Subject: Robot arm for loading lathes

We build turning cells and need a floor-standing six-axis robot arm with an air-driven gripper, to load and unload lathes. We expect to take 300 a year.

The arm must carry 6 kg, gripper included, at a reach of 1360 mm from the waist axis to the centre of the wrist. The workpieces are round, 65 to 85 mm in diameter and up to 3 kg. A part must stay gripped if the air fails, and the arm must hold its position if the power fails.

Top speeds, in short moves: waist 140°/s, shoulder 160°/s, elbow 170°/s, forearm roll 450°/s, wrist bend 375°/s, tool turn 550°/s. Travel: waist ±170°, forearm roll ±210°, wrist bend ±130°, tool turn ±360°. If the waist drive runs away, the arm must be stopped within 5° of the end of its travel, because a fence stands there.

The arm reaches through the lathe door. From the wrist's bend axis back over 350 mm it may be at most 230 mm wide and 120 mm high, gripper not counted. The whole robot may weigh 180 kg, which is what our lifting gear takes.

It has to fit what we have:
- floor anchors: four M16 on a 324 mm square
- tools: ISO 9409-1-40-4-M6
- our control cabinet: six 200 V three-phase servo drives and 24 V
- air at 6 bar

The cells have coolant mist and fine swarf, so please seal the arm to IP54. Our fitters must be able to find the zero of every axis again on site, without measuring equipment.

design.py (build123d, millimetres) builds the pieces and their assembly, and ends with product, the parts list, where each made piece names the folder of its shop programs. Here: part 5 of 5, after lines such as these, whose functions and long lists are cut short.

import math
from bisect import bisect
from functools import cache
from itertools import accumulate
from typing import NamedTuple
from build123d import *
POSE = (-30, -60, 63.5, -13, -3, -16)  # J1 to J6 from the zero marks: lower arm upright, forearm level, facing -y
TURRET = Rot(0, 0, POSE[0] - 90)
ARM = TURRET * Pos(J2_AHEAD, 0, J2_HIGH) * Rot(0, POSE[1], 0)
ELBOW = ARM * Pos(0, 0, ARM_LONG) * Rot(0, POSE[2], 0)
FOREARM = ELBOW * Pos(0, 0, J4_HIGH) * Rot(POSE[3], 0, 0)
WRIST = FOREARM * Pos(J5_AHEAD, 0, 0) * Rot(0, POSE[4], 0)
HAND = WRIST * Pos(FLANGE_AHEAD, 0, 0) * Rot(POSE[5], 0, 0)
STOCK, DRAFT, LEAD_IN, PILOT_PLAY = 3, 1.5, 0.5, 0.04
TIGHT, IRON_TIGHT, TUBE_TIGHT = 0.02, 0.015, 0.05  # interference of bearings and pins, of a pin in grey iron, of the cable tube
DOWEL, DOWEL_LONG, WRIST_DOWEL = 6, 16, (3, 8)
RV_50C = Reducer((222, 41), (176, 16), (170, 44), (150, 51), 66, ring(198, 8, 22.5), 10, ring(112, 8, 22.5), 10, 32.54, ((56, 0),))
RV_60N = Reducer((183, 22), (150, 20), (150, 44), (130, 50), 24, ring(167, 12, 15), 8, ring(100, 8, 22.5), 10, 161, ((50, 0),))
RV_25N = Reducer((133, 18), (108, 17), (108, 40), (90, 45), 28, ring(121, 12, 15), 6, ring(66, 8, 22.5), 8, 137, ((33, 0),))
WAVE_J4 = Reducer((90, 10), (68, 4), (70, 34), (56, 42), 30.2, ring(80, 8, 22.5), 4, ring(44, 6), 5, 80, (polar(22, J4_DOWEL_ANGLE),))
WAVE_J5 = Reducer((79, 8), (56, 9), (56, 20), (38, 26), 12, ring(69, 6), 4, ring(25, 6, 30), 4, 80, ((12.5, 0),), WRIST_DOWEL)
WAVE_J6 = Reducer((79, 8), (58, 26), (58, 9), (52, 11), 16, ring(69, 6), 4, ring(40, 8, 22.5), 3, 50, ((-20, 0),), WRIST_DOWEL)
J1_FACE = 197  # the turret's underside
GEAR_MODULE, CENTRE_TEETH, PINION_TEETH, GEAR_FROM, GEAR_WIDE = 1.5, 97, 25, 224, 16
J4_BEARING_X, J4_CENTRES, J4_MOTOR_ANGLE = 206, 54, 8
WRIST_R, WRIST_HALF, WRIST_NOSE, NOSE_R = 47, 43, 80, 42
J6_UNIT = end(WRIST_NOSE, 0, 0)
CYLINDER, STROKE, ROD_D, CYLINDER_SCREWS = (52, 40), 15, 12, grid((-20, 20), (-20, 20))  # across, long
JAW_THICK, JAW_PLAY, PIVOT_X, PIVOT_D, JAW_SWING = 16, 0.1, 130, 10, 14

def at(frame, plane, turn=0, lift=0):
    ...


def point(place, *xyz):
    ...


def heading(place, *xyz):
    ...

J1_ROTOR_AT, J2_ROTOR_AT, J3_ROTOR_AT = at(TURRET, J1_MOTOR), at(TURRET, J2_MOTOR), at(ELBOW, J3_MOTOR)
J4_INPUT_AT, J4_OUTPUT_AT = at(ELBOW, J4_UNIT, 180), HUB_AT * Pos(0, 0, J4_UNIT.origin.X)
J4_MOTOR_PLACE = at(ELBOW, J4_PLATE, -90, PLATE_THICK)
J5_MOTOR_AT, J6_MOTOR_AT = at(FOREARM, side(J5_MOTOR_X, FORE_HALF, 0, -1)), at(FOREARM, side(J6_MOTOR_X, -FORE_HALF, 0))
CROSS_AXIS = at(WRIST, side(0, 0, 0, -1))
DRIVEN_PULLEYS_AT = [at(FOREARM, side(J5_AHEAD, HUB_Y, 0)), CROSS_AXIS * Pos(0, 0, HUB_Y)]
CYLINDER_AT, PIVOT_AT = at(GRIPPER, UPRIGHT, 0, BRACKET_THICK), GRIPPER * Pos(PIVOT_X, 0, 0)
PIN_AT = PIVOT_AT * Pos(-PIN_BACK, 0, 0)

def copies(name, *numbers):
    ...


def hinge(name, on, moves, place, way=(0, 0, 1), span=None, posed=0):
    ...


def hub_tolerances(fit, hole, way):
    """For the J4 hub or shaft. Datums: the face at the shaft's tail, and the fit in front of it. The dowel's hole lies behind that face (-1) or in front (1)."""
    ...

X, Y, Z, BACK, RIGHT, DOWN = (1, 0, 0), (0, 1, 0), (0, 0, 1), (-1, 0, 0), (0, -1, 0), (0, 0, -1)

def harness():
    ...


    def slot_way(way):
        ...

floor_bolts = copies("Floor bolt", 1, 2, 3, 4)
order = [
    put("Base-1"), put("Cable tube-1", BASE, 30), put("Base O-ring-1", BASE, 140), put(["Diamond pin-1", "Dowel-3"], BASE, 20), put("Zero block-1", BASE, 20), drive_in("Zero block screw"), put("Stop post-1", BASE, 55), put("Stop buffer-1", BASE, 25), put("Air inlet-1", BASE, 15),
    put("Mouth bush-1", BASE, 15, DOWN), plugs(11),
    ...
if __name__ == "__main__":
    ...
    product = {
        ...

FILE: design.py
        "joins": [["Wrist tube-1", "Wrist housing-1", "glue"], ["Jaw pad-1", "Jaw-1", "glue"], ["Jaw pad-2", "Jaw-2", "glue"]] + [[a, b, "press"] for a, b in (
            ("Battery grommet-1", "Connector plate-1"), ("Blind grommet-1", "Forearm-1"), ("Air grommet-3", "Plug panel-1"), ("Mouth bush-1", "Base-1"), ("Jaw bush-1", "Jaw-1"), ("Jaw bush-2", "Jaw-2"),
            ("Outlet grommet-1", "Forearm-1"), ("Zero plug-1", "Forearm-1"), ("Air grommet-1", "Wrist housing-1"), ("Air grommet-2", "Gripper bracket-1"), ("Tube bush-1", "Tool flange-1"),
            ("Cable tube-1", "Base-1"), ("Tube V-ring-1", "Cable tube-1"), ("Stop buffer-1", "Stop post-1"), ("Lead grommet-1", "Rear cover-1"), *((name, "Connector plate-1") for name in copies("Standoff", 1, 2, 3, 4)),
            ("Diamond pin-1", "Base-1"), ("Diamond pin-2", "Lower arm-1"), ("Diamond pin-3", "Lower arm-1"), ("Dowel-1", "Forearm-1"), ("Dowel-2", "Gripper bracket-1"), ("Cam pin-1", "Pusher-1"),
            ("Dowel-3", "Base-1"), ("Hub dowel-1", "J4 hub-1"), ("Wrist dowel-1", "Wrist housing-1"), ("Wrist dowel-2", "Tool flange-1"),
            ("J2 seal-1", "Turret-1"), ("J3 seal-1", "Elbow housing-1"), ("Shaft seal-1", "Trunnion-1"), ("J6 seal-1", "J6 reducer output-1"),
            ("Centre bearing inner ring-1", "Centre gear-1"), ("Tube seal-1", "Turret-1"),
            ("J4 bearing inner ring-1", "J4 shaft-1"), ("J4 seal-1", "Elbow housing-1"), ("Guard tube-1", "J4 shaft-1"),
            ("J5 bearing inner ring-1", "Trunnion-1"),
            *((f"Shaft bearing inner ring-{k}", "Cross shaft-1") for k in (1, 2)), *((f"Shaft bearing outer ring-{k}", "Trunnion-1") for k in (1, 2)))],
        "joints": [
            hinge("J1", "base", "turret", TURRET * Pos(0, 0, J1_FACE), Z, (-170, 170), POSE[0]),
            hinge("J2", "turret", "lower arm", ARM, Y, (-85, 155), POSE[1]),
            hinge("J3", "lower arm", "elbow", ELBOW, Y, (-165, 70), POSE[2]),
            hinge("J4", "elbow", "forearm", FOREARM * Pos(J4_BEARING_X, 0, 0), X, (-210, 210), POSE[3]),
            hinge("J5", "forearm", "wrist", WRIST, Y, (-130, 130), POSE[4]),
            hinge("J6", "wrist", "hand", HAND, X, (-360, 360), POSE[5]),
            hinge("J1 centre gear", "turret", "J1 centre gear", TURRET * Pos(0, 0, GEAR_FROM)), hinge("J1 rotor", "turret", "J1 rotor", J1_ROTOR_AT),
            hinge("J2 rotor", "turret", "J2 rotor", J2_ROTOR_AT), hinge("J3 rotor", "elbow", "J3 rotor", J3_ROTOR_AT),
            hinge("J4 input", "elbow", "J4 input", J4_INPUT_AT), hinge("J4 rotor", "elbow", "J4 rotor", J4_MOTOR_PLACE, DOWN),
            hinge("J5 input", "forearm", "J5 input", DRIVEN_PULLEYS_AT[0]), hinge("J5 rotor", "forearm", "J5 rotor", J5_MOTOR_AT, DOWN),
            hinge("J6 input", "wrist", "J6 input", at(WRIST, J6_UNIT)), hinge("cross shaft", "wrist", "cross shaft", CROSS_AXIS * Pos(0, 0, WRIST_HALF)), hinge("J6 rotor", "forearm", "J6 rotor", J6_MOTOR_AT, DOWN),
            {"name": "grip", "type": "slide", "on": "hand", "moves": "piston", "at": point(CYLINDER_AT), "axis": heading(CYLINDER_AT), "range": [0, STROKE]},
            hinge("left jaw", "hand", "left jaw", PIVOT_AT, DOWN, (0, JAW_SWING)), hinge("right jaw", "hand", "right jaw", PIVOT_AT, Z, (0, JAW_SWING)),
        ],
        "stops": [{"joint": "grip", "at": travel, "between": ["Cylinder piston-1", "Cylinder barrel-1"]} for travel in (0, STROKE)],
        "loops": [{"between": [jaw, "piston"], "type": "slot", "at": point(PIN_AT), "axis": heading(PIN_AT), "along": slot_way(way)} for jaw, way in (("left jaw", 1), ("right jaw", -1))],
        "couples": [
            {"follows": "J1 centre gear", "drive": "J1", "ratio": RV_50C.ratio, "between": ["J1 reducer input-1", "J1 reducer output-1"], "unit": True},
            {"follows": "J1 rotor", "drive": "J1 centre gear", "ratio": -CENTRE_TEETH / PINION_TEETH, "between": ["J1 pinion-1", "Centre gear-1"]},
            {"follows": "J2 rotor", "drive": "J2", "ratio": RV_60N.ratio, "between": ["J2 reducer input-1", "J2 reducer output-1"], "unit": True},
            {"follows": "J3 rotor", "drive": "J3", "ratio": -RV_25N.ratio, "between": ["J3 reducer input-1", "J3 reducer output-1"], "unit": True},
            *({"follows": f"{joint} input", "drive": joint, "ratio": -unit.ratio, "between": [f"{joint} reducer input-1", f"{joint} reducer output-1"], "unit": True} for joint, unit in (("J4", WAVE_J4), ("J5", WAVE_J5), ("J6", WAVE_J6))),
            {"follows": "J4 rotor", "drive": "J4 input", "between": ["J4 motor pulley-1", "J4 pulley-1"], "belt": "J4 belt-1"},
            {"follows": "J5 rotor", "drive": "J5 input", "between": ["Motor pulley-1", "Driven pulley-1"], "belt": "J5 belt-1"},
            {"follows": "cross shaft", "drive": "J6 input", "ratio": -1, "between": ["Mitre gear-1", "J6 mitre gear-1"]},
            {"follows": "J6 rotor", "drive": "cross shaft", "between": ["Motor pulley-2", "Driven pulley-2"], "belt": "J6 belt-1"},  # it also turns with J5, which the controller makes good
        ],
        # Rated: the motor's torque times the ratio at 80 %, or the reducer's rating if that is less. Peak: three times the former, or the reducer's limit for starting and stopping if that is less.
        # The top speeds of J2 to J6 are for short moves, with the motors at 3900 to 6000 rpm; rated torque holds up to 3000 rpm.
        # The cylinder: rated at 5 bar, peak at 6.
        "drives": [
            {"joint": "J1", "by": ["1 kW stator-1", "1 kW rotor-1"], "rated": 320, "peak": 960, "speed": 140, "brake": True},
            {"joint": "J2", "by": ["1.5 kW stator-1", "1.5 kW rotor-1"], "rated": 600, "peak": 1500, "speed": 160, "brake": True},
            {"joint": "J3", "by": ["1 kW stator-2", "1 kW rotor-2"], "rated": 245, "peak": 612, "speed": 170, "brake": True},
            {"joint": "J4", "by": ["200 W stator-1", "200 W rotor-1"], "rated": 40, "peak": 96, "speed": 450, "brake": True},
            {"joint": "J5", "by": ["100 W stator-1", "100 W rotor-1"], "rated": 22, "peak": 43, "speed": 375, "brake": True},
            {"joint": "J6", "by": ["100 W stator-2", "100 W rotor-2"], "rated": 13, "peak": 34, "speed": 550, "brake": True, "with": "J5"},
            {"joint": "grip", "by": ["Cylinder barrel-1", "Cylinder piston-1"], "rated": 625, "peak": 750, "speed": 100},
        ],
        "tools": [{"on": "Tool flange-1", "at": point(HAND), "payload_kg": 6}],  # the gripper counts in it
        # Supply, all from the cabinet through the 72-pole connector:
        #   200 V three-phase from six servo drives: J1 and J3 6.6 A rated (20 A peak), J2 8.2 A (25 A), each on the 8 mm cables and two poles a phase; J4 1.5 A (4.6 A), J5 and J6 1.1 A (3.3 A), on the 5 mm cables.
        #   24 V, 3.3 A, from the cabinet's brake relays, one to each pair of axes: two cores in each motor's power cable. 24 V, 0.05 A, from an output to the air valve, on the 3 mm cable.
        #   5 V, 0.7 A, and serial data between each drive and its encoder: the 6 mm and 4 mm cables. 3.6 V, 0.3 mA, from the battery board to the connector's encoder poles, keeps the turn counts.
        #   Earth: the connector's earth pole bonds its housing and plate; the green leads bond the base and the lower arm, and a core in each power cable the motor and its link.
        #   All are robot cables for 360 degrees of twist a metre each way: J1 asks 165 of them, J4 355. Those to J3 to J6 are plugged at the elbow, so the harness goes in as made-up looms.
        #   The breaker, the 24 V fuses and each motor's overload trip are in the cabinet, which is left out.
        #   The stop buttons on cabinet and pendant drop the drives' contactor and the brake feed, and the springs close all six brakes.
        #   Air, 6 bar: inlet on the base, 6 mm tube to the valve in the elbow, two 3 mm tubes through J4, the fork and J6 to the cylinder. The valve keeps its side without power, and the check valve on the cylinder keeps the grip without air.
        "cables": harness(),
        "tolerances": {"J4 hub": hub_tolerances(WAVE_J4.output[0], DOWEL - TIGHT, -1), "J4 shaft": hub_tolerances(WAVE_J4.output[0] - PILOT_PLAY, DOWEL, 1)},
        "order": order,
        "show": [
            {"move": {"J1": 45, "J2": 85, "J3": -40, "J4": 13, "J5": 65}, "seconds": 1.5},
            {"move": {"grip": STROKE}, "seconds": 0.4},
            {"move": {"J2": 45, "J3": -70, "J5": 20}, "seconds": 1},
            {"move": {"J1": -70, "J2": 80, "J3": -50, "J4": 100, "J5": -50, "J6": 180}, "seconds": 1.8},
            {"move": {"grip": 0}, "seconds": 0.4},
            {"move": {"J1": 0, "J2": 0, "J3": 0, "J4": 0, "J5": 0, "J6": 0}, "seconds": 1.4},
        ],
        "stands": False,
        "mounted": ["Base-1", *floor_bolts],
        "spec": {
            "grams": 162000,
            "volts": 200,  # the motors' rail; the cabinet also gives 24 V and 5 V
            "mates": [["Tool flange-1", "PCD 40"]],
            "work": [{"drive": "grip", "by": "fluid", "out": "left jaw", "travel": JAW_SWING, "newtons": 9000, "rated": 750}],  # at 6 bar
        },
    }
